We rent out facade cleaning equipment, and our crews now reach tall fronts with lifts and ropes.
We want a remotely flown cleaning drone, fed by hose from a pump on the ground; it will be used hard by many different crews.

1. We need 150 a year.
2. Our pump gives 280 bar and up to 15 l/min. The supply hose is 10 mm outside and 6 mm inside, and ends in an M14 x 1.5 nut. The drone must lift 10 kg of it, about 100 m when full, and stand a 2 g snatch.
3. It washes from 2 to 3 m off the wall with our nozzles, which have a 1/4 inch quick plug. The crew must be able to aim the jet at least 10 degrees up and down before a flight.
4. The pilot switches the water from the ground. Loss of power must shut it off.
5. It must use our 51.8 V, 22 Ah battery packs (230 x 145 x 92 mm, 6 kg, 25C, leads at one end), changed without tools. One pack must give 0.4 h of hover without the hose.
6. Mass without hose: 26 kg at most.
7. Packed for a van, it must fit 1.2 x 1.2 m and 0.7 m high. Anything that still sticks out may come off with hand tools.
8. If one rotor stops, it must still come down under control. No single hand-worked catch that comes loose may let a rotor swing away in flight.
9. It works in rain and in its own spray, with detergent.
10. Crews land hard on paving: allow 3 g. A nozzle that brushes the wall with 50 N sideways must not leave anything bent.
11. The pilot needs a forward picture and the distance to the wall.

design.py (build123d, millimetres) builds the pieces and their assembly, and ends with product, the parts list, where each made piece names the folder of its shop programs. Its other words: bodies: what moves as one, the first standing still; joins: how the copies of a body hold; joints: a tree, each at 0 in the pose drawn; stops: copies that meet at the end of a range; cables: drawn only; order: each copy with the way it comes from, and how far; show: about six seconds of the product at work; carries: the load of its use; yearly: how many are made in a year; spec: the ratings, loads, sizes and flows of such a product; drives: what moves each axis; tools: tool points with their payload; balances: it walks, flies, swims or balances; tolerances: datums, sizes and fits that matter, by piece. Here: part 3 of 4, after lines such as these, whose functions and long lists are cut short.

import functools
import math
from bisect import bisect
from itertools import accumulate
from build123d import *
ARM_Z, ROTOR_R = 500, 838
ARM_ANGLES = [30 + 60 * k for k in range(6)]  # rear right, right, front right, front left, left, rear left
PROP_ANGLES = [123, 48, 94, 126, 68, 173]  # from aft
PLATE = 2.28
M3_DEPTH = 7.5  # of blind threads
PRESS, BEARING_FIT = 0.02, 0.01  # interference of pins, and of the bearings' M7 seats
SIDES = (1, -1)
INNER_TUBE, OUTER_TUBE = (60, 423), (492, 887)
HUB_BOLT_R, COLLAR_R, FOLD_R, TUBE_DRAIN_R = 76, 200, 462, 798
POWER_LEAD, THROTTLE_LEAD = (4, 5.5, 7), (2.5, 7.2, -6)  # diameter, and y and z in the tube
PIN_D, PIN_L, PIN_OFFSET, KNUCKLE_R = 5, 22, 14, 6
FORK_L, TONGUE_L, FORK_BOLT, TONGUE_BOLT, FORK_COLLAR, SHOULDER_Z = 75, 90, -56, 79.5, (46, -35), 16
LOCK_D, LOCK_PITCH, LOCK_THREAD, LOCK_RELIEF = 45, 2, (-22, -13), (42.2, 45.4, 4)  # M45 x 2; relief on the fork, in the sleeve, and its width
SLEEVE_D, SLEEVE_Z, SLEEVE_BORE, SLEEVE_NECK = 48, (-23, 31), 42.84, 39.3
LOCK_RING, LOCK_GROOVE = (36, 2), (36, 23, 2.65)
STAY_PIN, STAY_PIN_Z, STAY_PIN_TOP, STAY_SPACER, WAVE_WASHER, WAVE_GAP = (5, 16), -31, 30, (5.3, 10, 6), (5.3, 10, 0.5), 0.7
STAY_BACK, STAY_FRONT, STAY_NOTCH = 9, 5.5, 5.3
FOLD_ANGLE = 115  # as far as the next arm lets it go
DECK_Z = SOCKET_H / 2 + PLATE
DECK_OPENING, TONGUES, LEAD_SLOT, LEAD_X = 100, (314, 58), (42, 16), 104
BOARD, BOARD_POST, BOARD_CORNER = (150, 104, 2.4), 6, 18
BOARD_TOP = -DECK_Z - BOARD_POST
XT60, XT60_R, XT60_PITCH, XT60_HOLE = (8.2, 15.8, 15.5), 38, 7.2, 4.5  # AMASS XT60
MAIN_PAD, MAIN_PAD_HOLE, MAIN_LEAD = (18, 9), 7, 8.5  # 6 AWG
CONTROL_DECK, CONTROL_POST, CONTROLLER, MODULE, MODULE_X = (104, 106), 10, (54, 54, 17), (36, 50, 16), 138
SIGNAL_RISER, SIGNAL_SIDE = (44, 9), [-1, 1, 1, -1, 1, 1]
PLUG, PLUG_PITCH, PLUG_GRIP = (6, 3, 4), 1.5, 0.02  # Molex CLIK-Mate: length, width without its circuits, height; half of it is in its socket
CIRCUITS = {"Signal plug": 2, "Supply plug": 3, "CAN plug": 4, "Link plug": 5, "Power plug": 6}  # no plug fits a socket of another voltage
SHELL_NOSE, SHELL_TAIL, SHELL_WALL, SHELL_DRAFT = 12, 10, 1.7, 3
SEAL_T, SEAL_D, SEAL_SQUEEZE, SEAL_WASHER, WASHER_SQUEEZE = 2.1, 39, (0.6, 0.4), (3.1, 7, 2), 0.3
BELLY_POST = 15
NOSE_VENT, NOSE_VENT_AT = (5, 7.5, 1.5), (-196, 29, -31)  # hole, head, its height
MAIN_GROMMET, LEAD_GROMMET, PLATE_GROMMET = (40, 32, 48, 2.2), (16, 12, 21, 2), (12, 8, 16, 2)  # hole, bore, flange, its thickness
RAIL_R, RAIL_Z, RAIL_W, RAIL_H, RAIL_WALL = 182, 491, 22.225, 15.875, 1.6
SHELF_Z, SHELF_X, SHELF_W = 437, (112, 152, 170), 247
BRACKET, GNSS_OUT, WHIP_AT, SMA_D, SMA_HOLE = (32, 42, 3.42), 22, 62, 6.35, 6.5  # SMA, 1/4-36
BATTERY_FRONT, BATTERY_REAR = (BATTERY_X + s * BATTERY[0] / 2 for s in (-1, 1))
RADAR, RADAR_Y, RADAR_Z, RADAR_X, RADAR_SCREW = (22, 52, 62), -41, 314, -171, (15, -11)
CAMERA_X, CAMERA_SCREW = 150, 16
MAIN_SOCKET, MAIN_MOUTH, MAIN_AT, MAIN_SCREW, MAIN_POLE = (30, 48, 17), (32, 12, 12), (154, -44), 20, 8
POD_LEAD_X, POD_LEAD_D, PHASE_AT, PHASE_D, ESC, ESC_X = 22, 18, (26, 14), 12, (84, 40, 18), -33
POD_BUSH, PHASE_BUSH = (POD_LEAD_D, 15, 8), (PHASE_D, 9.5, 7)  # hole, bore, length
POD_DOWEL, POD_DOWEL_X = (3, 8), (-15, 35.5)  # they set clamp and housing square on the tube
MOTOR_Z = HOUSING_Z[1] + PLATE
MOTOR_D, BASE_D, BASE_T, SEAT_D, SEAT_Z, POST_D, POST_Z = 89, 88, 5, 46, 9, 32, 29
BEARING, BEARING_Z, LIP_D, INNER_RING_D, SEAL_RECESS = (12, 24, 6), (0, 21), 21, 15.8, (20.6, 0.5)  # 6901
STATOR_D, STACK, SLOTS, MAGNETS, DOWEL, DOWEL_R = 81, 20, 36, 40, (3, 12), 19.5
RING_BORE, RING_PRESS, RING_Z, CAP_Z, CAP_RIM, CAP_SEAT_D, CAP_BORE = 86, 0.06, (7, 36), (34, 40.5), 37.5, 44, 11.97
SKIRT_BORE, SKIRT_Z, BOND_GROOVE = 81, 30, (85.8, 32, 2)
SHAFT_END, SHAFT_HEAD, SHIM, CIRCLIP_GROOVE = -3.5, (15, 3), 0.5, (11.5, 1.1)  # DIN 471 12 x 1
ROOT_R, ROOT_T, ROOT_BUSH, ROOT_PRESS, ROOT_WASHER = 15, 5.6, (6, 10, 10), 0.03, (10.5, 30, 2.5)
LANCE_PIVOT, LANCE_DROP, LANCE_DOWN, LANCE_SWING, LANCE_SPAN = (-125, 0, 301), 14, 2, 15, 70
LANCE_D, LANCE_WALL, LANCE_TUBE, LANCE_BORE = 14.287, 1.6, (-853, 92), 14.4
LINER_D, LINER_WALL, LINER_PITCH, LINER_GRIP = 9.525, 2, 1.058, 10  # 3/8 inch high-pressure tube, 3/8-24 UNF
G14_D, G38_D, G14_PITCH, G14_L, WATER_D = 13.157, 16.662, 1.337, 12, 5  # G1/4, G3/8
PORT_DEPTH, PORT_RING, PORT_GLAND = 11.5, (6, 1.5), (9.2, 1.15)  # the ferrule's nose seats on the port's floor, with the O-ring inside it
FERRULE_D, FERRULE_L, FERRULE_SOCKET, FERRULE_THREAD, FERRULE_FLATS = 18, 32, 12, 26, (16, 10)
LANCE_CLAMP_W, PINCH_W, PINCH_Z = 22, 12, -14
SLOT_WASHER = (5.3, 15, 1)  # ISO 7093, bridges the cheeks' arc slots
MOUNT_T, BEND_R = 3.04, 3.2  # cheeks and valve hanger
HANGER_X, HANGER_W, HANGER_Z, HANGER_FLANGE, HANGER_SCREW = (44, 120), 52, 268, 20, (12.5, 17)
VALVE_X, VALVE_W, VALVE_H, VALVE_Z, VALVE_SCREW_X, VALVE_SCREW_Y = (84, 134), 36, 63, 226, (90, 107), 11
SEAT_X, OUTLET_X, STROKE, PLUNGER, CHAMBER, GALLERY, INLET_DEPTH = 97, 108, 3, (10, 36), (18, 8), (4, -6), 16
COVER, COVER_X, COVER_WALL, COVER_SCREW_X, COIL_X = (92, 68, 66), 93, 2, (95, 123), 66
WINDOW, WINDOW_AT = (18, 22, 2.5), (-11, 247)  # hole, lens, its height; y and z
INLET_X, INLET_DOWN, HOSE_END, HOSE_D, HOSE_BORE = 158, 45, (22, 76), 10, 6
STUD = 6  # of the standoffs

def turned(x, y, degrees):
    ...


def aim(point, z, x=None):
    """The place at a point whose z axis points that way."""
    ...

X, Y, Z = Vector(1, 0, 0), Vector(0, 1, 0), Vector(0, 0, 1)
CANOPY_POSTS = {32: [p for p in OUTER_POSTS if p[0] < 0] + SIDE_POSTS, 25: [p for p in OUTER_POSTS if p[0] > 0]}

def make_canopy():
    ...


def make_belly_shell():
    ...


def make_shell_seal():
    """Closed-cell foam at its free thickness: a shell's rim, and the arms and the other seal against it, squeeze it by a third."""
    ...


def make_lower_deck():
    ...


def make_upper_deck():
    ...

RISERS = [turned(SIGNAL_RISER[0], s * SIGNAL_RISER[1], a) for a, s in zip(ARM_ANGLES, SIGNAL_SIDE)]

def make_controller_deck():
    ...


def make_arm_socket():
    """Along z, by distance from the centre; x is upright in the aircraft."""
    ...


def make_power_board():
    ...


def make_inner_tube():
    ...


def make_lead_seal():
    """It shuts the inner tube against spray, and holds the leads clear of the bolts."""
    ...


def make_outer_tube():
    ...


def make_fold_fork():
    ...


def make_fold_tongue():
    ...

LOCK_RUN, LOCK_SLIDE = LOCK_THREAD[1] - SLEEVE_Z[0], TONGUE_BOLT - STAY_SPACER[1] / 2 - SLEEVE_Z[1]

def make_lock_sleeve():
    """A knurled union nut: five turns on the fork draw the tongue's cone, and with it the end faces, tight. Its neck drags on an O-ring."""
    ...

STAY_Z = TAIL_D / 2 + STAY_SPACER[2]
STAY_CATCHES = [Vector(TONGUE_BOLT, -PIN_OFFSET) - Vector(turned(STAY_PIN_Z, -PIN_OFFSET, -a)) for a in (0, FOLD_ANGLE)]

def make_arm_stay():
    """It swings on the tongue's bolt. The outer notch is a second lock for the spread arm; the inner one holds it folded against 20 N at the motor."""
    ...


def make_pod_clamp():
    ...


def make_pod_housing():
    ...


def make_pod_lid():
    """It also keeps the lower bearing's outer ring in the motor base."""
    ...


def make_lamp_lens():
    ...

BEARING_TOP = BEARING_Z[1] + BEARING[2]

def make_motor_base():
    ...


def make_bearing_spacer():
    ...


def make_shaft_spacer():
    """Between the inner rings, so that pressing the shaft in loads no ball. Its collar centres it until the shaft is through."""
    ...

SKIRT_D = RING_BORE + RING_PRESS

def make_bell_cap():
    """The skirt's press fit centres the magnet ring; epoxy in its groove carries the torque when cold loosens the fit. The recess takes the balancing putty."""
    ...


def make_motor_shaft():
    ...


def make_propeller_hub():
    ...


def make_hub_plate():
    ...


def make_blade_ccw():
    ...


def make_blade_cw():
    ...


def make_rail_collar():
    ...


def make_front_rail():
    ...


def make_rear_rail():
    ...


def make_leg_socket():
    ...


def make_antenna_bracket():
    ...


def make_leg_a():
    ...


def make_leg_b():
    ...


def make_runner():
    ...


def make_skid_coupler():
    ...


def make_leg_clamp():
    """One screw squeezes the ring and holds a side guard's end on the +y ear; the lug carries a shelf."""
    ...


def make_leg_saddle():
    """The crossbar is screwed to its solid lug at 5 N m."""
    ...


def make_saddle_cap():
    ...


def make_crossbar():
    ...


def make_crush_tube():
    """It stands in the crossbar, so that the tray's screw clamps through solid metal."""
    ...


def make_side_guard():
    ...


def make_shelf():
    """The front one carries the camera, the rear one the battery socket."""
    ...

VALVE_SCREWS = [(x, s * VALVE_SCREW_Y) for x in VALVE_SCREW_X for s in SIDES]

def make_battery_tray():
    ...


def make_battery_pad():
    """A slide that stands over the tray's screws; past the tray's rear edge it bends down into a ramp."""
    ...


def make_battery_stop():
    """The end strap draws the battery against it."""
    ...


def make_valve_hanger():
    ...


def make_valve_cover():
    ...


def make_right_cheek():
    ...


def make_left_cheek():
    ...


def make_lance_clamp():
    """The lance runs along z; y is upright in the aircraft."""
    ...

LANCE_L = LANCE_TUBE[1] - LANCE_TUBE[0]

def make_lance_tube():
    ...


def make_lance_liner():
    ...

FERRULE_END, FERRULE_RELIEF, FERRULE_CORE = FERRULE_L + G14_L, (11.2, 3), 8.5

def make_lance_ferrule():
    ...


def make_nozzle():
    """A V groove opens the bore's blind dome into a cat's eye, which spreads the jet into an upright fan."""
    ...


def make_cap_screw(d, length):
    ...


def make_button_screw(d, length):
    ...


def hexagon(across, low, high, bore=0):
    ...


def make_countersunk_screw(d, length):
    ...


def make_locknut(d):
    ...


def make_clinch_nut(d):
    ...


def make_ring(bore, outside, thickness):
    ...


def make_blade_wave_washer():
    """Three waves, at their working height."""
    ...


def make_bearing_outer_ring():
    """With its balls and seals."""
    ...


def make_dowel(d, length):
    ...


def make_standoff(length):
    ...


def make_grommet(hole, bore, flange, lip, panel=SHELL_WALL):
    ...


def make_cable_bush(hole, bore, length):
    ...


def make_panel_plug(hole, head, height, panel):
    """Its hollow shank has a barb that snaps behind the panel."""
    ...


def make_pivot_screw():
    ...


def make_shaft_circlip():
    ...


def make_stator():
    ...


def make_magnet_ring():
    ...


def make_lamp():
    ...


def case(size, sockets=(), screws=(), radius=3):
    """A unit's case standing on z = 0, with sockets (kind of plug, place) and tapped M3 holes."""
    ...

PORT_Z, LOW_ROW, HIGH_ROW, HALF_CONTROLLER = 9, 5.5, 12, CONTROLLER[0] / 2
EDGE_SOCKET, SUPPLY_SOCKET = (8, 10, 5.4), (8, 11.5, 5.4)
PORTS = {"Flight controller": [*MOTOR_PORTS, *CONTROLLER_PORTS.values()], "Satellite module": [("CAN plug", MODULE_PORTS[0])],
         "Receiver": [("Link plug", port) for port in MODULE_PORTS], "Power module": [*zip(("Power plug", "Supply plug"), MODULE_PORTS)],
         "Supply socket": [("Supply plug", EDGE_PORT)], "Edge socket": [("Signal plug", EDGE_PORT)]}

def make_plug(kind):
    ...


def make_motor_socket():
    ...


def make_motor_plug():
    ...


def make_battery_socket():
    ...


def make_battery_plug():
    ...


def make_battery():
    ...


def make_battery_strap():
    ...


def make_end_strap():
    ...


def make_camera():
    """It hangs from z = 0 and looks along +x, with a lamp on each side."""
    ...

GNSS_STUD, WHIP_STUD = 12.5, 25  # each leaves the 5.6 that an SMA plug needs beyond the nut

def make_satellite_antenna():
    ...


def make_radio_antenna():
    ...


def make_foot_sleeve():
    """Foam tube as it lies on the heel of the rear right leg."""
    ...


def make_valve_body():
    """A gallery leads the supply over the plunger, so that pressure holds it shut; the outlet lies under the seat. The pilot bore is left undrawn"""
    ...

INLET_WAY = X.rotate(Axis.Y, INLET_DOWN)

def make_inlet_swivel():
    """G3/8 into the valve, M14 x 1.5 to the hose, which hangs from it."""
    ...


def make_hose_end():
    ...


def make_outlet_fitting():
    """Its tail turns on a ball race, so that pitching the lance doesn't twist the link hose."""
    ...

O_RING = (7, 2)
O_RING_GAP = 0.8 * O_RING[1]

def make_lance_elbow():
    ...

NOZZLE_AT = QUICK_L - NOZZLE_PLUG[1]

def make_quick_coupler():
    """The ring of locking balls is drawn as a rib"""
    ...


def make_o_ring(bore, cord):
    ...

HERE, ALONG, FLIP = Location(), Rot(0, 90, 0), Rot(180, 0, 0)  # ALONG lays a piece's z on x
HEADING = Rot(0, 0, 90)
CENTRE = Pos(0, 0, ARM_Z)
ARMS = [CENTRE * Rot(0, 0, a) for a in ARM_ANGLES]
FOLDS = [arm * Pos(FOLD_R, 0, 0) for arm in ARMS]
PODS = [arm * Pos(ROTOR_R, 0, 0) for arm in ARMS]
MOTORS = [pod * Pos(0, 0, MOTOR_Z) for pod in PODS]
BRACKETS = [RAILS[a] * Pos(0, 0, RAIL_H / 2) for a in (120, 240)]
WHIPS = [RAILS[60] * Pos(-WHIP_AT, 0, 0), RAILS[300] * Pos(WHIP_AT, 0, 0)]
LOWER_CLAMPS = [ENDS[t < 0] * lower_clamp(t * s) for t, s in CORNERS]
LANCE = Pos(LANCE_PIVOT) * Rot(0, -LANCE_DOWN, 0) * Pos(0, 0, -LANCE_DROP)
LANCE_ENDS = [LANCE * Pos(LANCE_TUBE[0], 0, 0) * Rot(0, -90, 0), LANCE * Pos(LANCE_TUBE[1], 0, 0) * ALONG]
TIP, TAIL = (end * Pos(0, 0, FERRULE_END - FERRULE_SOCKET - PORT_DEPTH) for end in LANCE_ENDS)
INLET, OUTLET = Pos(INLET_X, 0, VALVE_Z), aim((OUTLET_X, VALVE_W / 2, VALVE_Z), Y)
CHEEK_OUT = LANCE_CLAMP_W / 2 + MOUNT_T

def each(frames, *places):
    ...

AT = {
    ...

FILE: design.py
    "Valve window": [aim((COVER_X - COVER[0] / 2, *WINDOW_AT), -X)],
    "Cover screw": [Pos(x, 0, HANGER_Z - COVER[2]) * FLIP for x in COVER_SCREW_X],
    "Inlet swivel": [INLET],
    "Hose end": [INLET * aim(INLET_WAY * HOSE_END[0], INLET_WAY)],
    "Outlet fitting": [OUTLET],

    "Right cheek": [HERE],
    "Left cheek": [HERE],
    "Lance clamp": [LANCE * aim((x, 0, 0), X, Y) for x in (0, LANCE_SPAN)],
    "Pinch screw": [LANCE * aim((x, PINCH_W / 2, PINCH_Z), Y) for x in (0, LANCE_SPAN)],
    "Lance pivot bolt": [LANCE * aim((0, CHEEK_OUT, LANCE_DROP), Y)],
    "Lance pivot nut": [LANCE * aim((0, -CHEEK_OUT, LANCE_DROP), -Y)],
    "Lance lock washer": [LANCE * aim((LANCE_SPAN, s * CHEEK_OUT, LANCE_DROP), Y * s) for s in SIDES],
    "Lance lock bolt": [LANCE * aim((LANCE_SPAN, CHEEK_OUT + SLOT_WASHER[2], LANCE_DROP), Y)],
    "Lance lock nut": [LANCE * aim((LANCE_SPAN, -CHEEK_OUT - SLOT_WASHER[2], LANCE_DROP), -Y)],
    "Lance tube": [LANCE * Pos(LANCE_TUBE[0], 0, 0) * ALONG],
    "Lance liner": [LANCE * Pos(LANCE_TUBE[0] - LINER_GRIP, 0, 0) * ALONG],
    "Lance ferrule": each(LANCE_ENDS, Pos(0, 0, -FERRULE_SOCKET)),
    "Port ring": each([TIP, TAIL], Pos(0, 0, PORT_DEPTH - PORT_GLAND[1] / 2)),
    "O-ring": [TIP * Pos(0, 0, NOZZLE_AT - O_RING_GAP / 2)],
    "Quick coupler": [TIP],
    "Nozzle": [TIP * Pos(0, 0, NOZZLE_AT)],
    "Lance elbow": [TAIL],
}
# Each plug: the copy that it sits in, that copy's place, and the port
PLUGGED = {kind: [(f"{host}-{n}", frame, at) for host, ports in PORTS.items() for n, frame in enumerate(AT[host], 1) for fits, at in ports if fits == kind]
           for kind in CIRCUITS}
AT |= {kind: [frame * Pos(at) for _, frame, at in plugs] for kind, plugs in PLUGGED.items()}


def copies(name, piece):
    return [HEADING * place * piece for place in AT[name]]


# Screws without a locknut have a locking patch on their thread. The arms' tubes are bonded; the bolts across them clock and back up the bond.
SCREWS = {
    "Deck screw": ("ISO4762", 3, 8), "Board screw": ("ISO7380", 3, 6), "Controller screw": ("ISO7380", 3, 6), "Belly screw": ("ISO7380", 3, 8),
    "Canopy screw": ("ISO7380", 3, 8), "Hub bolt": ("ISO7380", 5, 50), "Fork bolt": ("ISO7380", 5, 50),
    "Tongue bolt": ("ISO4762", 5, 55), "Pod clamp screw": ("ISO4762", 4, 16), "Lid screw": ("ISO7380", 3, 8), "Motor screw": ("ISO4762", 3, 35),
    "Lens screw": ("ISO7380", 3, 8), "Propeller screw": ("ISO4762", 3, 25), "Saddle screw": ("ISO4762", 4, 16), "Crossbar screw": ("ISO4762", 5, 16),
    "Leg screw": ("ISO7380", 4, 30), "Coupler screw": ("ISO7380", 4, 30), "Leg clamp screw": ("ISO4762", 4, 16), "Stop screw": ("ISO7380", 4, 12),
    "Shelf screw": ("ISO7380", 4, 10), "Camera screw": ("ISO7380", 3, 8), "Socket screw": ("ISO10642", 3, 8), "Tray screw": ("ISO7380", 4, 25),
    "Radar screw": ("ISO7380", 3, 8), "Hanger screw": ("ISO7380", 4, 8), "Valve screw": ("ISO4762", 5, 12), "Cover screw": ("ISO7380", 4, 10),
    "Pinch screw": ("ISO4762", 3, 12), "Lance pivot bolt": ("ISO4762", 5, 35), "Lance lock bolt": ("ISO4762", 5, 40),
}
LOCKNUTS = {
    "Pivot nut": 5, "Fork nut": 5, "Tongue nut": 5, "Lance pivot nut": 5, "Lance lock nut": 5, "Leg nut": 4, "Coupler nut": 4, "Tray nut": 4, "Stop nut": 4,
}
STANDOFFS = {
    "Board standoff": BOARD_POST, "Belly standoff": BELLY_POST, "Controller standoff": CONTROL_POST, "Tall canopy standoff": max(CANOPY_POSTS),
    "Short canopy standoff": min(CANOPY_POSTS),
}
RADAR_THREADS = [(RADAR[0] / 2, s * RADAR_SCREW[0], RADAR[2] / 2 + RADAR_SCREW[1]) for s in SIDES]


def fasteners(name):
    if name in SCREWS:
        standard, d, length = SCREWS[name]
        return copies(name, {"ISO4762": make_cap_screw, "ISO7380": make_button_screw, "ISO10642": make_countersunk_screw}[standard](d, length))
    return copies(name, make_locknut(LOCKNUTS[name]) if name in LOCKNUTS else make_standoff(STANDOFFS[name]))


if __name__ == "__main__":
    assembly = Compound(children=[
        *copies("Lower deck", make_lower_deck()),  # Lower deck
        *copies("Upper deck", make_upper_deck()),  # Upper deck
        *copies("Arm socket", make_arm_socket()),  # Arm socket
        *fasteners("Deck screw"),  # Deck screw
        *fasteners("Board standoff"),  # Board standoff
        *fasteners("Belly standoff"),  # Belly standoff
        *fasteners("Controller standoff"),  # Controller standoff
        *fasteners("Tall canopy standoff"),  # Tall canopy standoff
        *fasteners("Short canopy standoff"),  # Short canopy standoff
        *copies("Power board", make_power_board()),  # Power board
        *fasteners("Board screw"),  # Board screw
        *copies("Motor socket", make_motor_socket()),  # Motor socket
        *copies("Motor plug", make_motor_plug()),  # Motor plug
        *copies("Supply socket", case(SUPPLY_SOCKET, PORTS["Supply socket"], radius=0.6)),  # Supply socket
        *copies("Edge socket", case(EDGE_SOCKET, PORTS["Edge socket"], radius=0.6)),  # Edge socket
        *copies("Controller deck", make_controller_deck()),  # Controller deck
        *copies("Deck grommet", make_grommet(*PLATE_GROMMET, PLATE)),  # Deck grommet
        *fasteners("Controller screw"),  # Controller screw
        *copies("Flight controller", case(CONTROLLER, PORTS["Flight controller"])),  # Flight controller
        *copies("Satellite module", case(MODULE, PORTS["Satellite module"])),  # Satellite module
        *copies("Receiver", case(MODULE, PORTS["Receiver"])),  # Receiver
        *copies("Power module", case(MODULE, PORTS["Power module"])),  # Power module
        *copies("Signal plug", make_plug("Signal plug")),  # Signal plug
        *copies("Supply plug", make_plug("Supply plug")),  # Supply plug
        *copies("CAN plug", make_plug("CAN plug")),  # CAN plug
        *copies("Link plug", make_plug("Link plug")),  # Link plug
        *copies("Power plug", make_plug("Power plug")),  # Power plug
        *copies("Belly shell", make_belly_shell()),  # Belly shell
        *copies("Nose vent", make_panel_plug(*NOSE_VENT, SHELL_WALL)),  # Nose vent
        *copies("Main grommet", make_grommet(*MAIN_GROMMET)),  # Main grommet
        *copies("Lead grommet", make_grommet(*LEAD_GROMMET)),  # Lead grommet
        *fasteners("Belly screw"),  # Belly screw
        *copies("Shell seal", make_shell_seal()),  # Shell seal
        *copies("Canopy", make_canopy()),  # Canopy
        *copies("Sealing washer", make_ring(*SEAL_WASHER)),  # Sealing washer
        *fasteners("Canopy screw"),  # Canopy screw
        *copies("Inner tube", make_inner_tube()),  # Inner tube
        *fasteners("Hub bolt"),  # Hub bolt
        *copies("Hub nut", make_clinch_nut(5)),  # Hub nut
        *copies("Rail collar", make_rail_collar()),  # Rail collar
        *copies("Lead seal", make_lead_seal()),  # Lead seal
        *copies("Fold fork", make_fold_fork()),  # Fold fork
        *fasteners("Fork bolt"),  # Fork bolt
        *fasteners("Fork nut"),  # Fork nut
        *copies("Fold pin", make_dowel(PIN_D, PIN_L)),  # Fold pin
        *copies("Fold tongue", make_fold_tongue()),  # Fold tongue
        *copies("Lock sleeve", make_lock_sleeve()),  # Lock sleeve
        *copies("Lock ring", make_o_ring(*LOCK_RING)),  # Lock ring
        *copies("Stay pin", make_dowel(*STAY_PIN)),  # Stay pin
        *copies("Stay spacer", make_ring(*STAY_SPACER)),  # Stay spacer
        *copies("Arm stay", make_arm_stay()),  # Arm stay
        *copies("Stay washer", make_ring(*WAVE_WASHER)),  # Stay washer
        *fasteners("Tongue bolt"),  # Tongue bolt
        *fasteners("Tongue nut"),  # Tongue nut
        *copies("Outer tube", make_outer_tube()),  # Outer tube
        *copies("Pod clamp", make_pod_clamp()),  # Pod clamp
        *copies("Pod dowel", make_dowel(*POD_DOWEL)),  # Pod dowel
        *fasteners("Pod clamp screw"),  # Pod clamp screw
        *copies("Pod housing", make_pod_housing()),  # Pod housing
        *copies("Speed controller", case(ESC)),  # Speed controller
        *copies("Pod bush", make_cable_bush(*POD_BUSH)),  # Pod bush
        *copies("Phase bush", make_cable_bush(*PHASE_BUSH)),  # Phase bush
        *copies("Pod lid", make_pod_lid()),  # Pod lid
        *fasteners("Lid screw"),  # Lid screw
        *fasteners("Motor screw"),  # Motor screw
        *copies("Lamp", make_lamp()),  # Lamp
        *copies("Lamp lens", make_lamp_lens()),  # Lamp lens
        *fasteners("Lens screw"),  # Lens screw
        *copies("Motor base", make_motor_base()),  # Motor base
        *copies("Stator dowel", make_dowel(*DOWEL)),  # Stator dowel
        *copies("Stator", make_stator()),  # Stator
        *copies("Bearing outer ring", make_bearing_outer_ring()),  # Bearing outer ring
        *copies("Bearing inner ring", make_ring(BEARING[0], INNER_RING_D, BEARING[2])),  # Bearing inner ring
        *copies("Bearing spacer", make_bearing_spacer()),  # Bearing spacer
        *copies("Shaft spacer", make_shaft_spacer()),  # Shaft spacer
        *copies("Motor shaft", make_motor_shaft()),  # Motor shaft
        *copies("Shaft shim", make_ring(BEARING[0] + 0.1, 18, SHIM)),  # Shaft shim
        *copies("Shaft circlip", make_shaft_circlip()),  # Shaft circlip
        *copies("Bell cap", make_bell_cap()),  # Bell cap
        *copies("Magnet ring", make_magnet_ring()),  # Magnet ring
        *copies("Propeller hub", make_propeller_hub()),  # Propeller hub
        *copies("Hub plate", make_hub_plate()),  # Hub plate
        *fasteners("Propeller screw"),  # Propeller screw
        *copies("Pivot screw", make_pivot_screw()),  # Pivot screw
        *fasteners("Pivot nut"),  # Pivot nut
        *copies("Blade washer", make_ring(*ROOT_WASHER)),  # Blade washer
        *copies("Blade wave washer", make_blade_wave_washer()),  # Blade wave washer
        *copies("Blade bush", make_ring(*ROOT_BUSH)),  # Blade bush
        *copies("Blade CCW", make_blade_ccw()),  # Blade CCW
        *copies("Blade CW", make_blade_cw()),  # Blade CW
        *copies("Front rail", make_front_rail()),  # Front rail
        *copies("Rear rail", make_rear_rail()),  # Rear rail
        *copies("Leg socket", make_leg_socket()),  # Leg socket
        *copies("Antenna bracket", make_antenna_bracket()),  # Antenna bracket
        *copies("Satellite antenna", make_satellite_antenna()),  # Satellite antenna
        *copies("Radio antenna", make_radio_antenna()),  # Radio antenna
        *copies("Antenna nut", hexagon(8, 0, 2.5, SMA_D)),  # Antenna nut
        *copies("Leg A", make_leg_a()),  # Leg A
        *copies("Leg B", make_leg_b()),  # Leg B
        *fasteners("Leg screw"),  # Leg screw
        *fasteners("Leg nut"),  # Leg nut
        *copies("Foot sleeve", make_foot_sleeve()),  # Foot sleeve
        *copies("Runner", make_runner()),  # Runner
        *copies("Skid coupler", make_skid_coupler()),  # Skid coupler
        *fasteners("Coupler screw"),  # Coupler screw
        *fasteners("Coupler nut"),  # Coupler nut
        *copies("Leg clamp", make_leg_clamp()),  # Leg clamp
        *fasteners("Leg clamp screw"),  # Leg clamp screw
        *copies("Leg saddle", make_leg_saddle()),  # Leg saddle
        *copies("Saddle cap", make_saddle_cap()),  # Saddle cap
        *fasteners("Saddle screw"),  # Saddle screw
        *fasteners("Crossbar screw"),  # Crossbar screw
        *copies("Crossbar", make_crossbar()),  # Crossbar
        *copies("Side guard", make_side_guard()),  # Side guard
        *copies("Shelf", make_shelf()),  # Shelf
        *fasteners("Shelf screw"),  # Shelf screw
        *copies("Camera", make_camera()),  # Camera
        *fasteners("Camera screw"),  # Camera screw

        *copies("Battery socket", make_battery_socket()),  # Battery socket
        *fasteners("Socket screw"),  # Socket screw
        *copies("Battery plug", make_battery_plug()),  # Battery plug
        *copies("Battery tray", make_battery_tray()),  # Battery tray
        *copies("Clinch nut", make_clinch_nut(4)),  # Clinch nut
        *copies("Crush tube", make_crush_tube()),  # Crush tube
        *fasteners("Tray screw"),  # Tray screw
        *fasteners("Tray nut"),  # Tray nut
        *copies("Battery pad", make_battery_pad()),  # Battery pad
        *copies("Battery stop", make_battery_stop()),  # Battery stop
        *fasteners("Stop screw"),  # Stop screw
        *fasteners("Stop nut"),  # Stop nut
        *copies("Battery", make_battery()),  # Battery
        *copies("Battery strap", make_battery_strap()),  # Battery strap
        *copies("End strap", make_end_strap()),  # End strap
        *copies("Radar", case(RADAR, screws=[aim(p, X) for p in RADAR_THREADS])),  # Radar
        *fasteners("Radar screw"),  # Radar screw
        *fasteners("Hanger screw"),  # Hanger screw
        *copies("Valve hanger", make_valve_hanger()),  # Valve hanger
        *copies("Hanger grommet", make_grommet(*PLATE_GROMMET, MOUNT_T)),  # Hanger grommet
        *copies("Valve body", make_valve_body()),  # Valve body
        *copies("Valve plunger", make_dowel(*PLUNGER)),  # Valve plunger
        *fasteners("Valve screw"),  # Valve screw
        *copies("Valve cover", make_valve_cover()),  # Valve cover
        *copies("Valve window", make_panel_plug(*WINDOW, COVER_WALL)),  # Valve window
        *fasteners("Cover screw"),  # Cover screw
        *copies("Inlet swivel", make_inlet_swivel()),  # Inlet swivel
        *copies("Hose end", make_hose_end()),  # Hose end
        *copies("Outlet fitting", make_outlet_fitting()),  # Outlet fitting
        *copies("Right cheek", make_right_cheek()),  # Right cheek
        *copies("Left cheek", make_left_cheek()),  # Left cheek
        *copies("Lance clamp", make_lance_clamp()),  # Lance clamp
        *fasteners("Pinch screw"),  # Pinch screw
        *fasteners("Lance pivot bolt"),  # Lance pivot bolt
        *fasteners("Lance pivot nut"),  # Lance pivot nut
        *copies("Lance lock washer", make_ring(*SLOT_WASHER)),  # Lance lock washer
        *fasteners("Lance lock bolt"),  # Lance lock bolt
        *fasteners("Lance lock nut"),  # Lance lock nut
        *copies("Lance tube", make_lance_tube()),  # Lance tube
        *copies("Lance liner", make_lance_liner()),  # Lance liner
        *copies("Lance ferrule", make_lance_ferrule()),  # Lance ferrule
        *copies("Port ring", make_o_ring(*PORT_RING)),  # Port ring
        *copies("O-ring", make_o_ring(*O_RING)),  # O-ring
        *copies("Quick coupler", make_quick_coupler()),  # Quick coupler
        *copies("Nozzle", make_nozzle()),  # Nozzle
        *copies("Lance elbow", make_lance_elbow()),  # Lance elbow
    ])


# ---------------------------------------------------------------- the product's description
def every(*names):
    return [f"{name}-{i + 1}" for name in names for i in range(len(AT[name]))]


def some(name, *numbers):
    return [f"{name}-{n}" for n in numbers]


def of_arm(k, *names):
    return [copy for name in names for i, copy in enumerate(every(name)) if i * 6 // len(AT[name]) == k]


def place_of(copy):
    name, _, number = copy.rpartition("-")
    return AT[name][int(number) - 1]


def point(frame, *at):
    return (HEADING * frame * Pos(*at)).position


def way(frame, local):
    return point(frame, local) - point(frame)


AFT, RIGHT = way(HERE, X), way(HERE, Y)


def thread(male, d, pitch, start, along, length):
    return {"male": male, "d": d, "pitch": pitch, "from": Vector(start), "to": Vector(start) + along * length}


def tapped(places, along, d=3, depth=M3_DEPTH):
    return [thread(False, d, {3: 0.5, 4: 0.7, 5: 0.8}[d], p, along, depth) for p in places]


def made(material, finish, *names, **more):
    return {name: {"folder": name.lower().replace(" ", "_"), "material": material, "finish": finish, **more} for name in names}


def unit(name, material, finish, grams, **more):
    return {"bought": name, "material": material, "finish": finish, "grams": grams, **more}


AL, AL_STRONG, AL_SHEET, BLACK = "aluminium 6061-T6", "aluminium 7075-T6", "aluminium 5052-H32", "black anodised"
MOTOR_KIT = "frameless brushless outrunner motor 8120, 100 KV, 36 slots, 40 magnets, 52 V 2500 W, varnished IPX7"
VALVE = "2/2 solenoid valve, G3/8 in, G1/4 out, 350 bar, normally closed, pilot assisted, coil 42 to 60 V 14 W, IP67"
SMA_PITCH = 0.706
PIECES = {
    **made("ASA", "white plastic", "Canopy", "Belly shell"),
    **made("foam", "white rubber", "Shell seal"),
    **made(AL, BLACK, "Lower deck", "Upper deck", "Controller deck", "Arm socket", "Rail collar", "Front rail", "Rear rail", "Leg socket", "Antenna bracket",
           "Pod clamp", "Pod housing", "Pod lid", "Motor base", "Bell cap", "Skid coupler", "Runner", "Leg A", "Leg B", "Crossbar", "Side guard", "Shelf",
           "Arm stay"),
    **made(AL, "#35363a anodised", "Inner tube", "Outer tube"),
    **made(AL, "aluminium", "Bearing spacer", "Shaft spacer", "Crush tube"),
    **made(AL_STRONG, BLACK, "Fold fork", threads=[thread(True, LOCK_D, LOCK_PITCH, Z * LOCK_THREAD[0], Z, LOCK_THREAD[1] - LOCK_THREAD[0])]),
    **made(AL, BLACK, "Lock sleeve", threads=[thread(False, LOCK_D, LOCK_PITCH, Z * SLEEVE_Z[0], Z, LOCK_RUN)]),
    **made(AL_STRONG, BLACK, "Fold tongue", "Propeller hub", "Hub plate", "Leg clamp", "Leg saddle", "Saddle cap", "Lance clamp", "Lance tube"),
    **made(AL_SHEET, BLACK, "Battery tray", "Battery stop", "Valve hanger", "Right cheek", "Left cheek"),
    **made("stainless steel 420", "stainless steel", "Motor shaft"),
    **made("PA6-GF30", "black plastic", "Blade CCW", "Blade CW"),
    **made("PC", "clear", "Lamp lens"),
    **made("PA12", "#3c3e42 plastic", "Valve cover"),
    **made("PET", "black plastic", "Battery pad"),
    **made("rubber EPDM", "black rubber", "Lead seal"),
    **made("FR4", "green", "Power board"),
    **made("stainless steel 304 cold-drawn, certified yield 380 MPa", "stainless steel", "Lance liner",
           threads=[thread(True, LINER_D, LINER_PITCH, Z * z, Z, LINER_GRIP) for z in (0, LANCE_L + LINER_GRIP)]),
    **made("stainless steel 303", "stainless steel", "Lance ferrule",
           threads=[thread(False, LINER_D, LINER_PITCH, Z * FERRULE_SOCKET, Z, FERRULE_THREAD - FERRULE_SOCKET),
                    thread(True, G14_D, G14_PITCH, Z * FERRULE_END, -Z, G14_L - FERRULE_RELIEF[1])]),
    **{name: {"bought": f"{standard} M{d}x{length}", "finish": "stainless steel"} for name, (standard, d, length) in SCREWS.items()},
    **{name: {"bought": f"ISO10511 M{d}", "finish": "stainless steel"} for name, d in LOCKNUTS.items()},
    **{name: unit(f"male-female hexagon standoff M3 x {length} + {STUD}, 5.5 across flats, stainless", "stainless steel", "stainless steel", 0.2 * length,
                  threads=[thread(True, 3, 0.5, Z * 0, -Z, STUD), *tapped([Z * length], -Z, depth=min(STUD, length - 1.5))]) for name, length in STANDOFFS.items()},
    **{name: {"bought": size, "finish": "stainless steel"} for name, size in (
        *((name, "ISO2338 {}x{}".format(*size)) for name, size in (("Stator dowel", DOWEL), ("Pod dowel", POD_DOWEL), ("Stay pin", STAY_PIN))),
        ("Stay washer", "DIN137 M5"), ("Clinch nut", "CLINCH M4"), ("Hub nut", "CLINCH M5"))},
    "Fold pin": unit(f"hardened dowel pin {PIN_D} m6 x {PIN_L}, stainless C1, ISO 8734", "hardened stainless steel", "stainless steel", 3.4),
    **{f"Bearing {ring} ring": unit("BEARING 6901 2RS C3, sealed ball bearing 12 x 24 x 6", "stainless steel", "stainless steel", grams) for ring, grams in (("outer", 7), ("inner", 3.5))},
    "Blade washer": unit("plastic washer M10, 10.5 x 30 x 2.5, wide, nylon", "nylon", "black plastic", 1.8),
    "Blade wave washer": unit("wave spring washer 10 x 16 x 0.2, for 10 mm shaft, 30 N, stainless", "stainless spring steel", "stainless steel", 0.19, flexible=True),
    "Lance lock washer": unit("large washer ISO7093 M5, 15 x 1, stainless", "stainless steel", "stainless steel", 1.2),
    "Blade bush": unit("sintered bronze bush 6 x 10 x 10", "sintered bronze", "bronze", 3.3),
    "Stay spacer": unit("aluminium round spacer M5 x 6, plain, outside 10", "aluminium", BLACK, 0.9),
    **{name: {"bought": "ORING {}x{}".format(*size), "material": "rubber EPDM"} for name, size in (("O-ring", O_RING), ("Port ring", PORT_RING), ("Lock ring", LOCK_RING))},
    "Pivot screw": unit("shoulder screw 6 x 16, M5, ISO 7379, stainless", "stainless steel", "stainless steel", 7.3, threads=[thread(True, 5, 0.8, Z * -2.4, -Z, 7.1)]),
    "Shaft shim": unit("shim ring 12 x 18 x 0.5, stainless, DIN 988", "stainless steel", "stainless steel", 0.55),
    "Shaft circlip": unit("shaft circlip DIN 471 12 x 1, groove 11.5 x 1.1", "stainless spring steel", "stainless steel", 0.5, flexible=True),
    "Stator": unit(MOTOR_KIT, "copper on silicon steel", "copper", 310),
    "Magnet ring": unit(MOTOR_KIT, "steel and neodymium", "black paint", 150),
    # Its supply and phase leads plug in by bullet contacts that pass the fold's bore; these are left undrawn
    "Speed controller": unit("sensorless three-phase speed controller 14S 80 A, 100 A peak, potted IPX7, with lamp output", "aluminium and epoxy", BLACK, 105),
    "Lamp": unit("LED navigation lamp, green, 12 V 1 W, potted", "epoxy", "#2fe08a plastic", 12),
    "Flight controller": unit("flight controller, triple IMU, barometer, CAN, open-drain switch output, 5 V 3 W", "aluminium", "dark grey anodised", 85),
    "Satellite module": unit("dual-antenna RTK satellite receiver, CAN, 5 V 1 W", "aluminium", "dark grey anodised", 40),
    "Receiver": unit("radio control and video link 2.4 GHz, 12 V 3 W", "aluminium", "dark grey anodised", 45),
    "Power module": unit("power module, 20 to 100 V in, 12 V 2 A and 5 V 3 A out", "aluminium", "dark grey anodised", 45),
    **{name: unit(f"keyed signal plug, {n} circuits, 1.5 pitch, 100 V 2 A", "PA66", "white plastic", 0.1 * (n + 1)) for name, n in CIRCUITS.items()},
    **{name: unit(f"keyed signal socket, {CIRCUITS[PORTS[name][0][0]]} circuits, 1.5 pitch, side entry, 100 V 2 A", "PA66", "white plastic", 0.5)
       for name in ("Edge socket", "Supply socket")},
    "Motor socket": unit("XT60 socket for boards, 60 A", "PA66 and gold-plated brass", "yellow plastic", 3.5),
    "Motor plug": unit("XT60 plug, 60 A", "PA66 and gold-plated brass", "yellow plastic", 3.5),
    "Battery socket": unit("anti-spark battery socket, 10 mm contacts and two signal pins, 400 A peak, IP67", "PA66 and gold-plated brass", "black plastic", 45,
                           threads=tapped([Y * (s * MAIN_SCREW) for s in SIDES], Z)),
    "Battery plug": unit("latching anti-spark battery plug, 10 mm contacts and two signal pins, 400 A peak, IP67", "PA66 and gold-plated brass", "red plastic", 40),
    "Battery": unit("lithium battery pack 14S 51.8 V 22 Ah 25C, with protection board, fuse, thermistor and CAN fuel gauge", "lithium cells in a case", "#26272b plastic", 6000),
    "Battery strap": unit("hook-and-loop cinch strap 25 x 700", "webbing", "black fabric", 20, flexible=True),  # drawn without buckle and overlap
    "End strap": unit("hook-and-loop cinch strap 25 x 900", "webbing", "black fabric", 26, flexible=True),
    "Nose vent": unit("snap-in breather plug with a waterproof membrane, for a 5 mm hole", "PA66", "black plastic", 0.15),
    "Valve window": unit("snap-in panel lens 22, red, for an 18 mm hole", "PC", "#e8305c plastic", 2),
    "Camera": unit("FPV camera with two lamps, 12 V 3 W, IP67", "aluminium", "black paint", 95, threads=tapped([Y * (s * CAMERA_SCREW) for s in SIDES], -Z)),
    "Radar": unit("obstacle radar 24 GHz, CAN, 5 V 2 W, IP67", "PBT", "black plastic", 90, threads=tapped(RADAR_THREADS, -X)),
    "Satellite antenna": unit("helical satellite antenna on a mast, SMA", "ASA", "black plastic", 28, threads=[thread(True, SMA_D, SMA_PITCH, Z * 0, -Z, GNSS_STUD)]),
    "Radio antenna": unit("whip antenna 2.4 GHz, SMA bulkhead", "TPU", "black plastic", 14, threads=[thread(True, SMA_D, SMA_PITCH, Z * 0, -Z, WHIP_STUD)]),
    "Antenna nut": unit("SMA panel nut 1/4-36", "stainless steel", "stainless steel", 0.5, threads=[thread(False, SMA_D, SMA_PITCH, Z * 0, Z, 2.5)]),
    # The leads pierce the skin of the blind grommets, which keeps spray out; the skin is left undrawn
    **{name: unit(f"rubber grommet{kind} for a {hole} mm hole, {hole} x {bore}, {panel} mm panel", "rubber", "black rubber", grams, flexible=True)
       for name, kind, (hole, bore, *_), panel, grams in (("Main grommet", ", blind,", MAIN_GROMMET, 2, 7.8), ("Lead grommet", ", blind,", LEAD_GROMMET, 1.5, 1.5),
                                                          ("Deck grommet", "", PLATE_GROMMET, 2, 1), ("Hanger grommet", "", PLATE_GROMMET, 3, 1))},
    # The phase bush is filled with sealant round its leads, which is left undrawn
    **{name: unit("flanged EPDM cable bush {} x {} x {}".format(*size), "rubber", "black rubber", 1, flexible=True)
       for name, size in (("Pod bush", POD_BUSH), ("Phase bush", PHASE_BUSH))},
    "Sealing washer": unit("EPDM sealing washer M3, 7 x 2", "rubber", "black rubber", 0.05),
    "Foot sleeve": unit("EPDM foam sleeve 17 x 30 x 155 for landing skids", "foam", "black rubber", 12, flexible=True),
    "Valve body": unit(VALVE, "stainless steel", "stainless steel", 680, threads=[
        *tapped([(x, y, HANGER_Z) for x, y in VALVE_SCREWS], -Z, 5, 12), *tapped([(x, 0, HANGER_Z - VALVE_H) for x in COVER_SCREW_X], Z, 4, 9),
        thread(False, G38_D, G14_PITCH, (VALVE_X[1], 0, VALVE_Z), -X, INLET_DEPTH), thread(False, G14_D, G14_PITCH, (OUTLET_X, VALVE_W / 2, VALVE_Z), -Y, 11)]),
    "Valve plunger": unit(VALVE, "stainless steel", "stainless steel", 27),
    "Inlet swivel": unit("ball-raced swivel elbow 45 degrees G3/8 to M14 x 1.5, 400 bar, with seal and strainer", "stainless steel", "black paint", 165, threads=[
        thread(True, G38_D, G14_PITCH, X * (VALVE_X[1] - INLET_X), -X, G14_L), thread(True, 14, 1.5, INLET_WAY * HOSE_END[0], INLET_WAY, 10)]),
    "Hose end": unit("crimped hose fitting M14 x 1.5 with seal and bend guard, 400 bar", "stainless steel", "dark grey paint", 55, threads=[thread(False, 14, 1.5, Z * 0, Z, 10)]),
    "Outlet fitting": unit("crimped hose fitting with ball-raced swivel, G1/4 male with seal, 400 bar", "stainless steel", "stainless steel", 80,
                           threads=[thread(True, G14_D, G14_PITCH, Z * 0, -Z, 10)]),
    "Lance elbow": unit("crimped hose elbow with G1/4 swivel nut, 400 bar", "stainless steel", "stainless steel", 60, threads=[thread(False, G14_D, G14_PITCH, Z * 0, Z, PORT_DEPTH)]),
    "Quick coupler": unit("ball-lock quick coupler 1/4 inch, G1/4 female, 350 bar", "brass", "brass", 62, threads=[thread(False, G14_D, G14_PITCH, Z * 0, Z, PORT_DEPTH)]),
    "Nozzle": unit("flat fan nozzle 40 degrees, size 04, on a 1/4 inch quick plug, 310 bar", "brass with a hardened stainless tip", "brass", 38),
}

TOLERANCES = {
    "Bell cap": {"features": [{"at": [SKIRT_D / 2, 0, z], "size": "js6"} for z in (SKIRT_Z + 1, RING_Z[1] - 1)]},
    "Motor base": {"features": [{"at": [(BEARING[1] - BEARING_FIT) / 2, 0, BEARING_TOP / 2], "size": "JS7"}]},  # 24 M7
    "Motor shaft": {"features": [{"at": [BEARING[0] / 2, 0, BEARING_TOP / 2], "size": [0, 0.009]}]},  # ground to the middle of 12 k5
}

OUTER_ARM = ["Fold tongue", "Tongue bolt", "Tongue nut", "Outer tube", "Pod clamp", "Pod clamp screw", "Pod housing", "Speed controller", "Pod lid", "Lid screw",
             "Motor screw", "Lamp", "Lamp lens", "Lens screw", "Motor base", "Stator dowel", "Stator", "Bearing outer ring", "Bearing spacer", "Pod bush", "Phase bush",
             "Pod dowel", "Lock ring", "Stay spacer", "Stay washer"]
ROTOR = ["Bearing inner ring", "Motor shaft", "Shaft shim", "Shaft circlip", "Bell cap", "Magnet ring", "Propeller hub", "Hub plate", "Propeller screw",
         "Shaft spacer", "Pivot screw", "Pivot nut", "Blade washer", "Blade wave washer"]
BODIES = {"frame": ["Lower deck-1"], "plunger": ["Valve plunger-1"],
          "lance": every("Lance clamp", "Pinch screw", "Lance lock bolt", "Lance lock nut", "Lance tube", "Lance liner", "Lance ferrule", "O-ring", "Quick coupler",
                         "Port ring", "Nozzle", "Lance elbow", "Lance lock washer")}
LANCE_RANGE = [LANCE_DOWN - LANCE_SWING, LANCE_DOWN + LANCE_SWING]
JOINTS = [{"name": "lance pitch", "type": "hinge", "on": "frame", "moves": "lance", "at": point(HERE, LANCE_PIVOT), "axis": RIGHT, "range": LANCE_RANGE,
           "holds_by": ["Lance lock washer-2", "Left cheek-1"]},
          {"name": "spray valve", "type": "slide", "on": "frame", "moves": "plunger", "at": point(place_of("Valve plunger-1")), "axis": AFT, "range": [0, STROKE]}]
STOPS = [*({"joint": "lance pitch", "at": end, "between": ["Lance lock bolt-1", "Left cheek-1"]} for end in LANCE_RANGE),
         *({"joint": "spray valve", "at": end, "between": ["Valve plunger-1", "Valve body-1"]} for end in (0, STROKE))]
DRIVES = [{"joint": "spray valve", "by": ["Valve body-1", "Valve plunger-1"], "rated": 25, "peak": 40, "speed": 100}]
JOINS = [
    *([socket, "Power board-1", "solder"] for socket in every("Motor socket", "Supply socket", "Edge socket")),
    ["Flight controller-1", "Controller deck-1", "glue"],  # double-sided foam tape that peels off, as for the modules
    *([module, "Upper deck-1", "glue"] for module in every("Satellite module", "Receiver", "Power module")),
    # Signal, motor and battery plugs are held by their contacts and latches, and pull out by hand
    *([plug, host, "press"] for kind, plugs in PLUGGED.items() for plug, (host, *_) in zip(every(kind), plugs)),
    *([vent, "Belly shell-1", "snap"] for vent in every("Nose vent")),
    ["Valve window-1", "Valve cover-1", "snap"],
    *([nut, "Battery tray-1", "press"] for nut in every("Clinch nut")),
    *([pad, "Battery tray-1", "glue"] for pad in every("Battery pad")),
    *([strap, held, "tie"] for strap in every("Battery strap") for held in ("Battery-1", "Battery tray-1")),  # drawn tight and shut by hook and loop
    *(["End strap-1", held, "tie"] for held in ("Battery-1", "Battery stop-1")),
    *([bracket, rail_below, "weld"] for bracket, rail_below in zip(every("Antenna bracket"), every("Front rail"))),
    ["Battery plug-1", "Battery socket-1", "press"],
    *([clamp, "Lance tube-1", "clamp"] for clamp in every("Lance clamp")),
    *([ferrule, "Lance tube-1", "glue"] for ferrule in every("Lance ferrule")),
    *([ferrule, "Lance liner-1", "glue"] for ferrule in every("Lance ferrule")),  # anaerobic hydraulic sealant in the thread
    ["Nozzle-1", "Quick coupler-1", "snap"],  # a ball lock, which lets go only when its sleeve is drawn back
    *([seal, shell, "glue"] for seal, shell in zip(every("Shell seal"), every("Belly shell", "Canopy"))),
]
LEGS = ["Leg A-1", "Leg B-2", "Leg B-1", "Leg A-2"]
RAIL_ENDS = [("Rear rail-1", 1, 2), ("Front rail-1", 3, 2), ("Rear rail-2", 6, 5), ("Front rail-2", 4, 5)]  # over each leg, with its two collars
for n, (one_leg, (one_rail, *collars)) in enumerate(zip(LEGS, RAIL_ENDS), 1):
    JOINS += [[one_rail, other, "weld"] for other in some("Rail collar", *collars) + some("Leg socket", n)]  # TIG
    JOINS += [[f"{clamp}-{n}", one_leg, "clamp"] for clamp in ("Leg clamp", "Leg saddle", "Saddle cap")] + [[f"Foot sleeve-{n}", one_leg, "press"]]


def blades_of(k):
    return some("Blade CW" if k % 2 else "Blade CCW", k // 2 * 2 + 1, k // 2 * 2 + 2)


def parked(k, across=0):
    """The turn that lays a propeller along its arm, or so many degrees across it."""
    return (ARM_ANGLES[k % 6] + across - PROP_ANGLES[k % 6]) % 360


LOCK_TURN = 360 * LOCK_RUN / LOCK_PITCH
STAY_FOLDED = math.degrees(math.atan2(STAY_CATCHES[1].Y, STAY_CATCHES[1].X))
STAY_OPEN, STAY_ROUND = STAY_FOLDED - 15, math.degrees(math.asin((STAY_BACK + STAY_PIN[0] / 2) / STAY_CATCHES[0].length)) - 360
for k, (fold, motor) in enumerate(zip(FOLDS, MOTORS)):
    n = k + 1
    BODIES |= {f"arm {n}": of_arm(k, *OUTER_ARM), f"sleeve {n}": of_arm(k, "Lock sleeve"), f"stay {n}": of_arm(k, "Arm stay"), f"rotor {n}": of_arm(k, *ROTOR)}
    JOINTS += [
        {"name": f"fold {n}", "type": "hinge", "on": "frame", "moves": f"arm {n}", "at": point(fold, 0, PIN_OFFSET, 0), "axis": Z, "range": [0, FOLD_ANGLE],
         "after": {f"stay {n}": STAY_OPEN, f"lock {n}.turn": LOCK_TURN, f"lock {n}.slide": LOCK_SLIDE, f"rotor {n}": parked(k, 90),
                   f"rotor {n % 6 + 1}": parked(k + 1), f"blade {n}a": 90, f"blade {n}b": -90},
         "holds_by": of_arm(k, "Arm stay", "Stay pin")},
        # The sleeve screws off the fork, one pitch a turn, and then slides back along the tongue
        {"name": f"lock {n}", "type": "turn-slide", "on": f"arm {n}", "moves": f"sleeve {n}", "at": point(fold), "axis": way(fold, X),
         "range": {"slide": [0, LOCK_SLIDE], "turn": [0, LOCK_TURN]}, "holds_by": of_arm(k, "Lock ring", "Lock sleeve")},
        {"name": f"stay {n}", "type": "hinge", "on": f"arm {n}", "moves": f"stay {n}", "at": point(fold, TONGUE_BOLT, 0, STAY_Z), "axis": Z,
         "range": [STAY_ROUND, 0], "holds_by": of_arm(k, "Stay washer", "Arm stay")},
        {"name": f"rotor {n}", "type": "hinge", "on": f"arm {n}", "moves": f"rotor {n}", "at": point(motor, 0, 0, BEARING_TOP / 2), "axis": Z}]
    STOPS += [{"joint": f"fold {n}", "at": end, "between": of_arm(k, "Fold tongue", "Fold fork")} for end in (0, FOLD_ANGLE)]
    STOPS += [{"joint": f"lock {n}.slide", "at": end, "between": of_arm(k, "Lock sleeve", other)} for end, other in ((0, "Fold tongue"), (LOCK_SLIDE, "Stay spacer"))]
    STOPS += [{"joint": f"stay {n}", "at": end, "between": of_arm(k, "Arm stay", "Stay pin")} for end in (STAY_ROUND, 0)]
    DRIVES.append({"joint": f"rotor {n}", "by": of_arm(k, "Stator", "Magnet ring"), "rated": 2.5, "peak": 6, "speed": 24000})
    for letter, one_blade, bush, washer in zip("ab", blades_of(k), of_arm(k, "Blade bush"), of_arm(k, "Blade washer")[1::2]):
        BODIES[f"blade {n}{letter}"] = [one_blade, bush]
        JOINS.append([bush, one_blade, "press"])
        JOINTS.append({"name": f"blade {n}{letter}", "type": "hinge", "on": f"rotor {n}", "moves": f"blade {n}{letter}", "at": point(place_of(one_blade)),
                       "axis": Z, "range": [-90, 90], "holds_by": [washer, one_blade]})
    JOINS += [[*of_arm(k, a, b), kind] for a, b, kind in (
        ("Motor plug", "Motor socket", "press"), ("Fold pin", "Fold fork", "press"), ("Pod clamp", "Outer tube", "clamp"), ("Speed controller", "Pod housing", "glue"),
        ("Lamp", "Outer tube", "glue"), ("Stator dowel", "Motor base", "press"), ("Stator", "Motor base", "glue"), ("Magnet ring", "Bell cap", "press"),
        ("Inner tube", "Arm socket", "glue"), ("Inner tube", "Rail collar", "glue"), ("Inner tube", "Fold fork", "glue"), ("Outer tube", "Fold tongue", "glue"),  # epoxy
        ("Magnet ring", "Bell cap", "glue"),  # epoxy for 150 C, on the bare skirt
        ("Lead seal", "Inner tube", "press"), ("Stay pin", "Fold fork", "press"),
        ("Motor shaft", "Bell cap", "press"), ("Shaft circlip", "Motor shaft", "snap"), ("Pod bush", "Pod housing", "press"), ("Phase bush", "Pod lid", "press"))]
    JOINS += [[copy, *of_arm(k, seat), "press"] for pair, seat in (("Bearing outer ring", "Motor base"), ("Bearing inner ring", "Motor shaft"), ("Pod dowel", "Pod clamp"))
              for copy in of_arm(k, pair)]


# Order of assembly
def put(what, side=None, travel=40):
    return {"put": what} if side is None else {"put": what, "from": side, "travel": travel}


def built(name, steps, side, travel):
    return [{"group": name, "steps": steps}, put(["@" + name], side, travel)]


def driven(what):
    """Fasteners, each along its own axis; those of a kind that point the same way go in together."""
    steps = {}
    for copy in what:
        name, side = copy.rpartition("-")[0], way(place_of(copy), Z)
        steps.setdefault((name, *(round(v, 3) for v in side)), put([], side, SCREWS[name][2] + 1 if name in SCREWS else 14))["put"].append(copy)
    return list(steps.values())


def side_frame(first):
    """The right (0) or left (2) side frame, on its three inner tubes."""
    (rear, rear_n, middle), (front, front_n, _) = RAIL_ENDS[first:first + 2]
    out = {n: way(ARMS[n - 1], X) for n in (middle, rear_n, front_n)}
    weld = [put(some("Rail collar", middle)), put([rear, front], -Z), put(some("Rail collar", rear_n, front_n), Z), put(some("Leg socket", first + 1, first + 2), -Z),
            put(some("Antenna bracket", first // 2 + 1), Z)]
    return [put(some("Inner tube", middle), out[middle], 70), *built(f"side frame {first // 2 + 1}", weld, out[middle], 420),
            *(put(some("Inner tube", n), out[n], 180) for n in (rear_n, front_n))]


def skid(first):
    """Clamps and saddles are set, and the saddles tightened, in the jig in which the legs are drilled."""
    steps = [put(some("Runner", first // 2 + 1))]
    for n, side in ((first + 1, AFT), (first + 2, -AFT)):
        inboard = way(LOWER_CLAMPS[n - 1], X)
        steps += [put(some("Skid coupler", n), side), *built(f"leg {n}", [
            put([LEGS[n - 1]]), {"put": some("Foot sleeve", n), "along": LEGS[n - 1]}, put(some("Leg saddle", n), inboard), put(some("Saddle cap", n), -inboard),
            *driven(some("Saddle screw", 2 * n - 1, 2 * n)), put(some("Leg clamp", n), Z, 70)], side, 40)]
    numbers = range(2 * first + 1, 2 * first + 5)
    return built(f"skid {first // 2 + 1}", steps + driven(some("Coupler screw", *numbers) + some("Coupler nut", *numbers)), -Z, 60)


def crossbar(n):
    return built(f"crossbar {n}", [put(some("Crossbar", n)), put(some("Crush tube", 2 * n - 1, 2 * n), Z)], -Z, 70)


def plug_in(travel, *hosts):
    return [put([plug], way(frame, X * x if abs(x) > abs(y) else Y * y).normalized(), travel) for kind, plugs in PLUGGED.items()
            for plug, (host, frame, (x, y, _)) in zip(every(kind), plugs) if host in every(*hosts)]


def outer_arm(k):
    """The bell is balanced to G6.3 on its shaft. It is pressed in with the lower inner ring on the anvil. The phases are plugged in before the lid goes down."""
    n, out, part = k + 1, way(ARMS[k], X), functools.partial(of_arm, k)
    lower, upper = ([*pair] for pair in zip(part("Bearing outer ring"), part("Bearing inner ring")))
    fold = [put(part("Fold fork")), put(part("Stay pin"), Z), put(part("Fold tongue"), out), put(part("Fold pin"), Z), put(part("Lock ring"), out, 80),
            put(part("Lock sleeve"), out, 135)]
    stay = [put(part(name), Z) for name in ("Stay spacer", "Arm stay", "Stay washer")]
    bell = [put(part("Bell cap")), put(part("Motor shaft"), Z, 50), put(part("Magnet ring"), -Z)]
    motor = [put(part("Motor base")), put(upper, -Z), put(part("Bearing spacer"), -Z), put(part("Shaft spacer"), -Z), put(lower, -Z),
             put(part("Stator dowel"), Z), put(part("Stator"), Z), *built(f"bell {n}", bell, Z, 50), put(part("Shaft shim"), -Z), put(part("Shaft circlip"), -Z),
             put(part("Pod lid"), -Z), put(part("Phase bush"), -Z)]
    pod = [put(part("Pod clamp"), out, 100), put(part("Pod dowel"), Z), *driven(part("Pod clamp screw")), put(part("Pod housing"), Z),
           put(part("Pod bush", "Speed controller"), Z), *built(f"motor {n}", motor, Z, 40), *driven(part("Lid screw", "Motor screw"))]
    return [put(part("Lead seal"), out), *built(f"fold {n}", fold, out, 50), *driven(part("Fork bolt", "Fork nut")), put(part("Outer tube"), out, 70), *stay,
            *driven(part("Tongue bolt", "Tongue nut")), *pod, put(part("Lamp"), out), put(part("Lamp lens"), out), *driven(part("Lens screw"))]


def propeller(k):
    """Blades are paired by their moment about the eye, and stacked on the pivot screws from the plate on. The propeller is trimmed on a balancer to 5 g mm."""
    part = functools.partial(of_arm, k)
    blades = [step for one, bush in zip(blades_of(k), part("Blade bush")) for step in built(f"bushed {one}", [put([one]), put([bush], Z)], -Z, 30)]
    steps = [put(part("Hub plate")), put(part("Pivot screw"), Z), put(part("Blade wave washer"), -Z), put(part("Blade washer")[1::2], -Z), *blades,
             put(part("Blade washer")[::2], -Z), put(part("Propeller hub"), -Z), *driven(part("Pivot nut"))]
    return built(f"propeller {k + 1}", steps, Z, 30) + driven(part("Propeller screw"))


FORWARD = way(LANCE, -X)
# The main leads are soldered to the board on the bench, and their contacts latch into the battery socket once they have passed the grommet.
# An arm's leads go in from the hub, bullet ends first, and are seen past each bolt from the tube's open end. Only plugs have a step
ORDER = [
    put(every("Lower deck")), put(every("Hub nut"), -Z), put(every("Arm socket"), Z), put(every("Upper deck"), Z), *driven(every("Deck screw", *STANDOFFS)),
    *built("board", [put(every("Power board")), put(every("Motor socket", "Supply socket", "Edge socket"), Z)], -Z, 40), *driven(every("Board screw")),
    put(every("Power module"), -Z), put(every("Satellite module", "Receiver"), Z),
    *plug_in(5, "Power module", "Satellite module", "Receiver", "Supply socket", "Edge socket"),
    *built("belly", [put(every("Belly shell")), put(every("Main grommet", "Lead grommet"), -Z, 10), *driven(every("Nose vent")), put(["Shell seal-1"], Z)], -Z, 80),
    *driven(every("Sealing washer")[:4] + every("Belly screw")), *side_frame(0), *side_frame(2),
    *driven(every("Hub bolt")),
    *built("landing gear", [
        *built("rear shelf", [put(["Shelf-1"]), put(every("Battery socket"), Z), *driven(every("Socket screw"))], AFT, 100), *skid(0), *skid(2),
        *built("front shelf", [put(["Shelf-2"]), put(every("Camera"), -Z), *driven(every("Camera screw"))], -AFT, 100), *driven(every("Shelf screw"))], -Z, 80),
    *driven(every("Leg screw", "Leg nut")), put(["Side guard-1"], RIGHT, 15), put(["Side guard-2"], -RIGHT, 15), *driven(every("Leg clamp screw")),
    *built("tray", [
        put(every("Battery tray")), put(every("Clinch nut", "Battery pad"), Z), put(every("Radar"), -AFT), *driven(every("Radar screw")),
        put(every("Battery stop"), Z), *driven(every("Stop screw", "Stop nut")),
        put(every("Valve hanger", "Right cheek", "Left cheek"), -Z), put(every("Hanger screw"), -Z, 100), put(every("Hanger grommet"), -Z, 10),
        *built("valve", [put(every("Valve body", "Valve plunger")), put(every("Inlet swivel"), AFT), put(every("Outlet fitting"), RIGHT)], -Z, 30),
        put(every("Valve screw"), Z, 100), *crossbar(1), *crossbar(2), *driven(every("Tray screw", "Tray nut"))], -Z, 360),
    *driven(every("Crossbar screw")), *built("cover", [put(every("Valve cover")), put(every("Valve window"), -AFT)], -Z, 80), *driven(every("Cover screw")),
    *built("lance", [
        put(every("Lance tube")), put(["Lance clamp-1"], -FORWARD, 110), put(["Lance clamp-2"], -FORWARD), *driven(every("Pinch screw")),
        *built("liner", [put(every("Lance liner")), put(["Lance ferrule-1"], FORWARD)], FORWARD, 980), put(["Lance ferrule-2"], -FORWARD),
        put(["Port ring-1"], FORWARD), *built("coupler", [put(every("Quick coupler")), put(every("O-ring"), FORWARD)], FORWARD, 20), put(every("Nozzle"), FORWARD),
        put(["Port ring-2"], -FORWARD), put(every("Lance elbow"), -FORWARD, 20)], -Z, 60),
    *driven(every("Lance pivot bolt", "Lance pivot nut", "Lance lock washer", "Lance lock bolt", "Lance lock nut")),
    *(step for k in range(6) for step in outer_arm(k)),
    put(every("Motor plug"), Z, 60), put(every("Controller deck"), Z), put(every("Deck grommet"), Z, 10), *driven(every("Controller screw")),
    put(every("Flight controller"), Z), *plug_in(40, "Flight controller"),
    put(every("Satellite antenna"), Z), put(every("Radio antenna"), -Z, 25), *driven(every("Antenna nut")),
    *built("canopy", [put(every("Canopy")), put(["Shell seal-2"], -Z)], Z, 100), *driven(every("Sealing washer")[4:] + every("Canopy screw")),
    put(every("Battery"), AFT, 280), *({"put": every(strap), "in_place": "wound"} for strap in ("End strap", "Battery strap")),
    *(step for k in range(6) for step in propeller(k)),
    put(every("Hose end"), way(HERE, INLET_WAY)), put(every("Battery plug"), AFT),
]


# Cables
def cable(d, colour, corners, frame=CENTRE, body="frame", bend=3.3):
    """A lead along straight runs between corners, which are rounded to bend diameters; a body's name among the corners holds for those after it."""
    bodies, points = [], []
    for corner in corners:
        if isinstance(corner, str):
            body = corner
        else:
            bodies.append(body)
            points.append(point(frame, *corner))
    runs = [b - a for a, b in zip(points, points[1:])]
    through = [[bodies[0], points[0], runs[0].normalized()]]
    for owner, corner, a, b in zip(bodies[1:], points[1:], runs, runs[1:]):
        reach = max(bend * d * math.tan(math.radians(a.get_angle(b) / 2)), min(2 * d, 0.45 * a.length, 0.45 * b.length))
        through += [[owner, corner - a.normalized() * reach, a.normalized()], [owner, corner + b.normalized() * reach, b.normalized()]]
    return {"d": d, "finish": colour + " rubber", "through": through + [[bodies[-1], points[-1], runs[-1].normalized()]]}


LOW_LEVEL, HIGH_LEVEL = (DECK_Z + CONTROL_POST + PLATE + row for row in (LOW_ROW, HIGH_ROW))
PLUG_OUT = HALF_CONTROLLER + PLUG[0] / 2
ESC_END = ROTOR_R + ESC_X + ESC[0] / 2
RISE_R, SLACK_WAVE = ROTOR_R + POD_LEAD_X, (29, 10)


def through_arm(k, y, z, tight_y, tight_z):
    """Beside the bolts along the tubes, close together through the fold, then in waves that hold the 30 mm which folding draws."""
    bolt, (pitch, height) = FOLD_R + TONGUE_BOLT, SLACK_WAVE
    return [(INNER_TUBE[1] + 1, y, z), (FOLD_R - 25, tight_y, tight_z), f"arm {k + 1}", (FOLD_R + 26, tight_y, tight_z), (bolt - 20, y, z), (bolt + 8, y, z),
            *((bolt + 32 + i * pitch, y if tight_y else 0, math.copysign(height, z) * (-1) ** i) for i in range(9))]


def arm_cables(k):
    arm, outer, side = ARMS[k], f"arm {k + 1}", SIGNAL_SIDE[k] * SIGNAL_RISER[1]
    port = turned(*(max(-PLUG_OUT, min(PLUG_OUT, v)) for v in RISERS[k]), -ARM_ANGLES[k])
    (power, power_y, power_z), (throttle, throttle_y, throttle_z) = POWER_LEAD, THROTTLE_LEAD
    return [
        *(cable(power, colour, [(XT60_R, s * XT60_PITCH / 2, BOARD_TOP + 8 + XT60[2]), (XT60_R, s * power_y, 8), *through_arm(k, s * power_y, power_z, s * 2.3, 1.8),
                                (RISE_R + 2, s * 2.5, 0), (RISE_R + 2, s * 2.5, 37), (ESC_END, s * 2.5, 37)], arm) for s, colour in ((1, "red"), (-1, "black"))),
        cable(throttle, "white", [(*port, HIGH_LEVEL), (SIGNAL_RISER[0], side, HIGH_LEVEL), (SIGNAL_RISER[0], side, -5),
                                  *through_arm(k, SIGNAL_SIDE[k] * throttle_y, throttle_z, 0, -2.6), (RISE_R - 1, -5.5, -6), (RISE_R - 1, -5.5, 31), (ESC_END, -8, 31)], arm),
        *(cable(4, colour, [(ESC_END - ROTOR_R - PHASE_AT[0], y, 32 - x), (x, y, 32 - x), (x, y, MOTOR_Z + SEAT_Z - 3)], PODS[k] * Pos(*PHASE_AT, 0), outer)
          for colour, (x, y) in zip(("blue", "yellow", "orange"), (turned(2.4, 0, a) for a in (0, 120, 240)))),
        cable(2, "black", [(ESC_END, 8, 30), (RISE_R - 1, 6, 30), (RISE_R - 1, 6, 5), (OUTER_TUBE[1] - 6, 0, 5)], arm, outer)]


def antenna_cables(s):
    gnss = (BRACKETS[s < 0] * Pos(0, GNSS_OUT, BRACKET[2] - GNSS_STUD - ARM_Z)).position
    whip = (WHIPS[s < 0] * Pos(0, 0, WHIP_STUD - RAIL_H / 2 - ARM_Z)).position
    return [cable(1.8, "black", [tuple(gnss), (gnss.X, gnss.Y, -50), (-LEAD_X, s * 4, -50), (-LEAD_X, s * 4, 29), (-MODULE_FACE, s * 4, 29)]),
            cable(1.8, "black", [tuple(whip), (whip.X, whip.Y, 16), (whip.X + 2, whip.Y - s * 20, 16), (whip.X + 2, whip.Y - s * 20, -48), (LEAD_X, s * 4, -48),
                                 (LEAD_X, s * 4, 29), (MODULE_FACE, s * 4, 29)])]


MAIN_LEVEL = SHELF_Z + PLATE + MAIN_SOCKET[2] / 2 - ARM_Z


def pack_lead(d, colour, y):
    plug, low = MAIN_AT[0] + 1.5 * MAIN_SOCKET[0], MAIN_LEVEL - 60
    return cable(d, colour, [(BATTERY_REAR, y, low), (plug + 30, y, low), (plug + 30, y, MAIN_LEVEL), (plug, y, MAIN_LEVEL)], bend=3.3 * MAIN_LEAD / d)
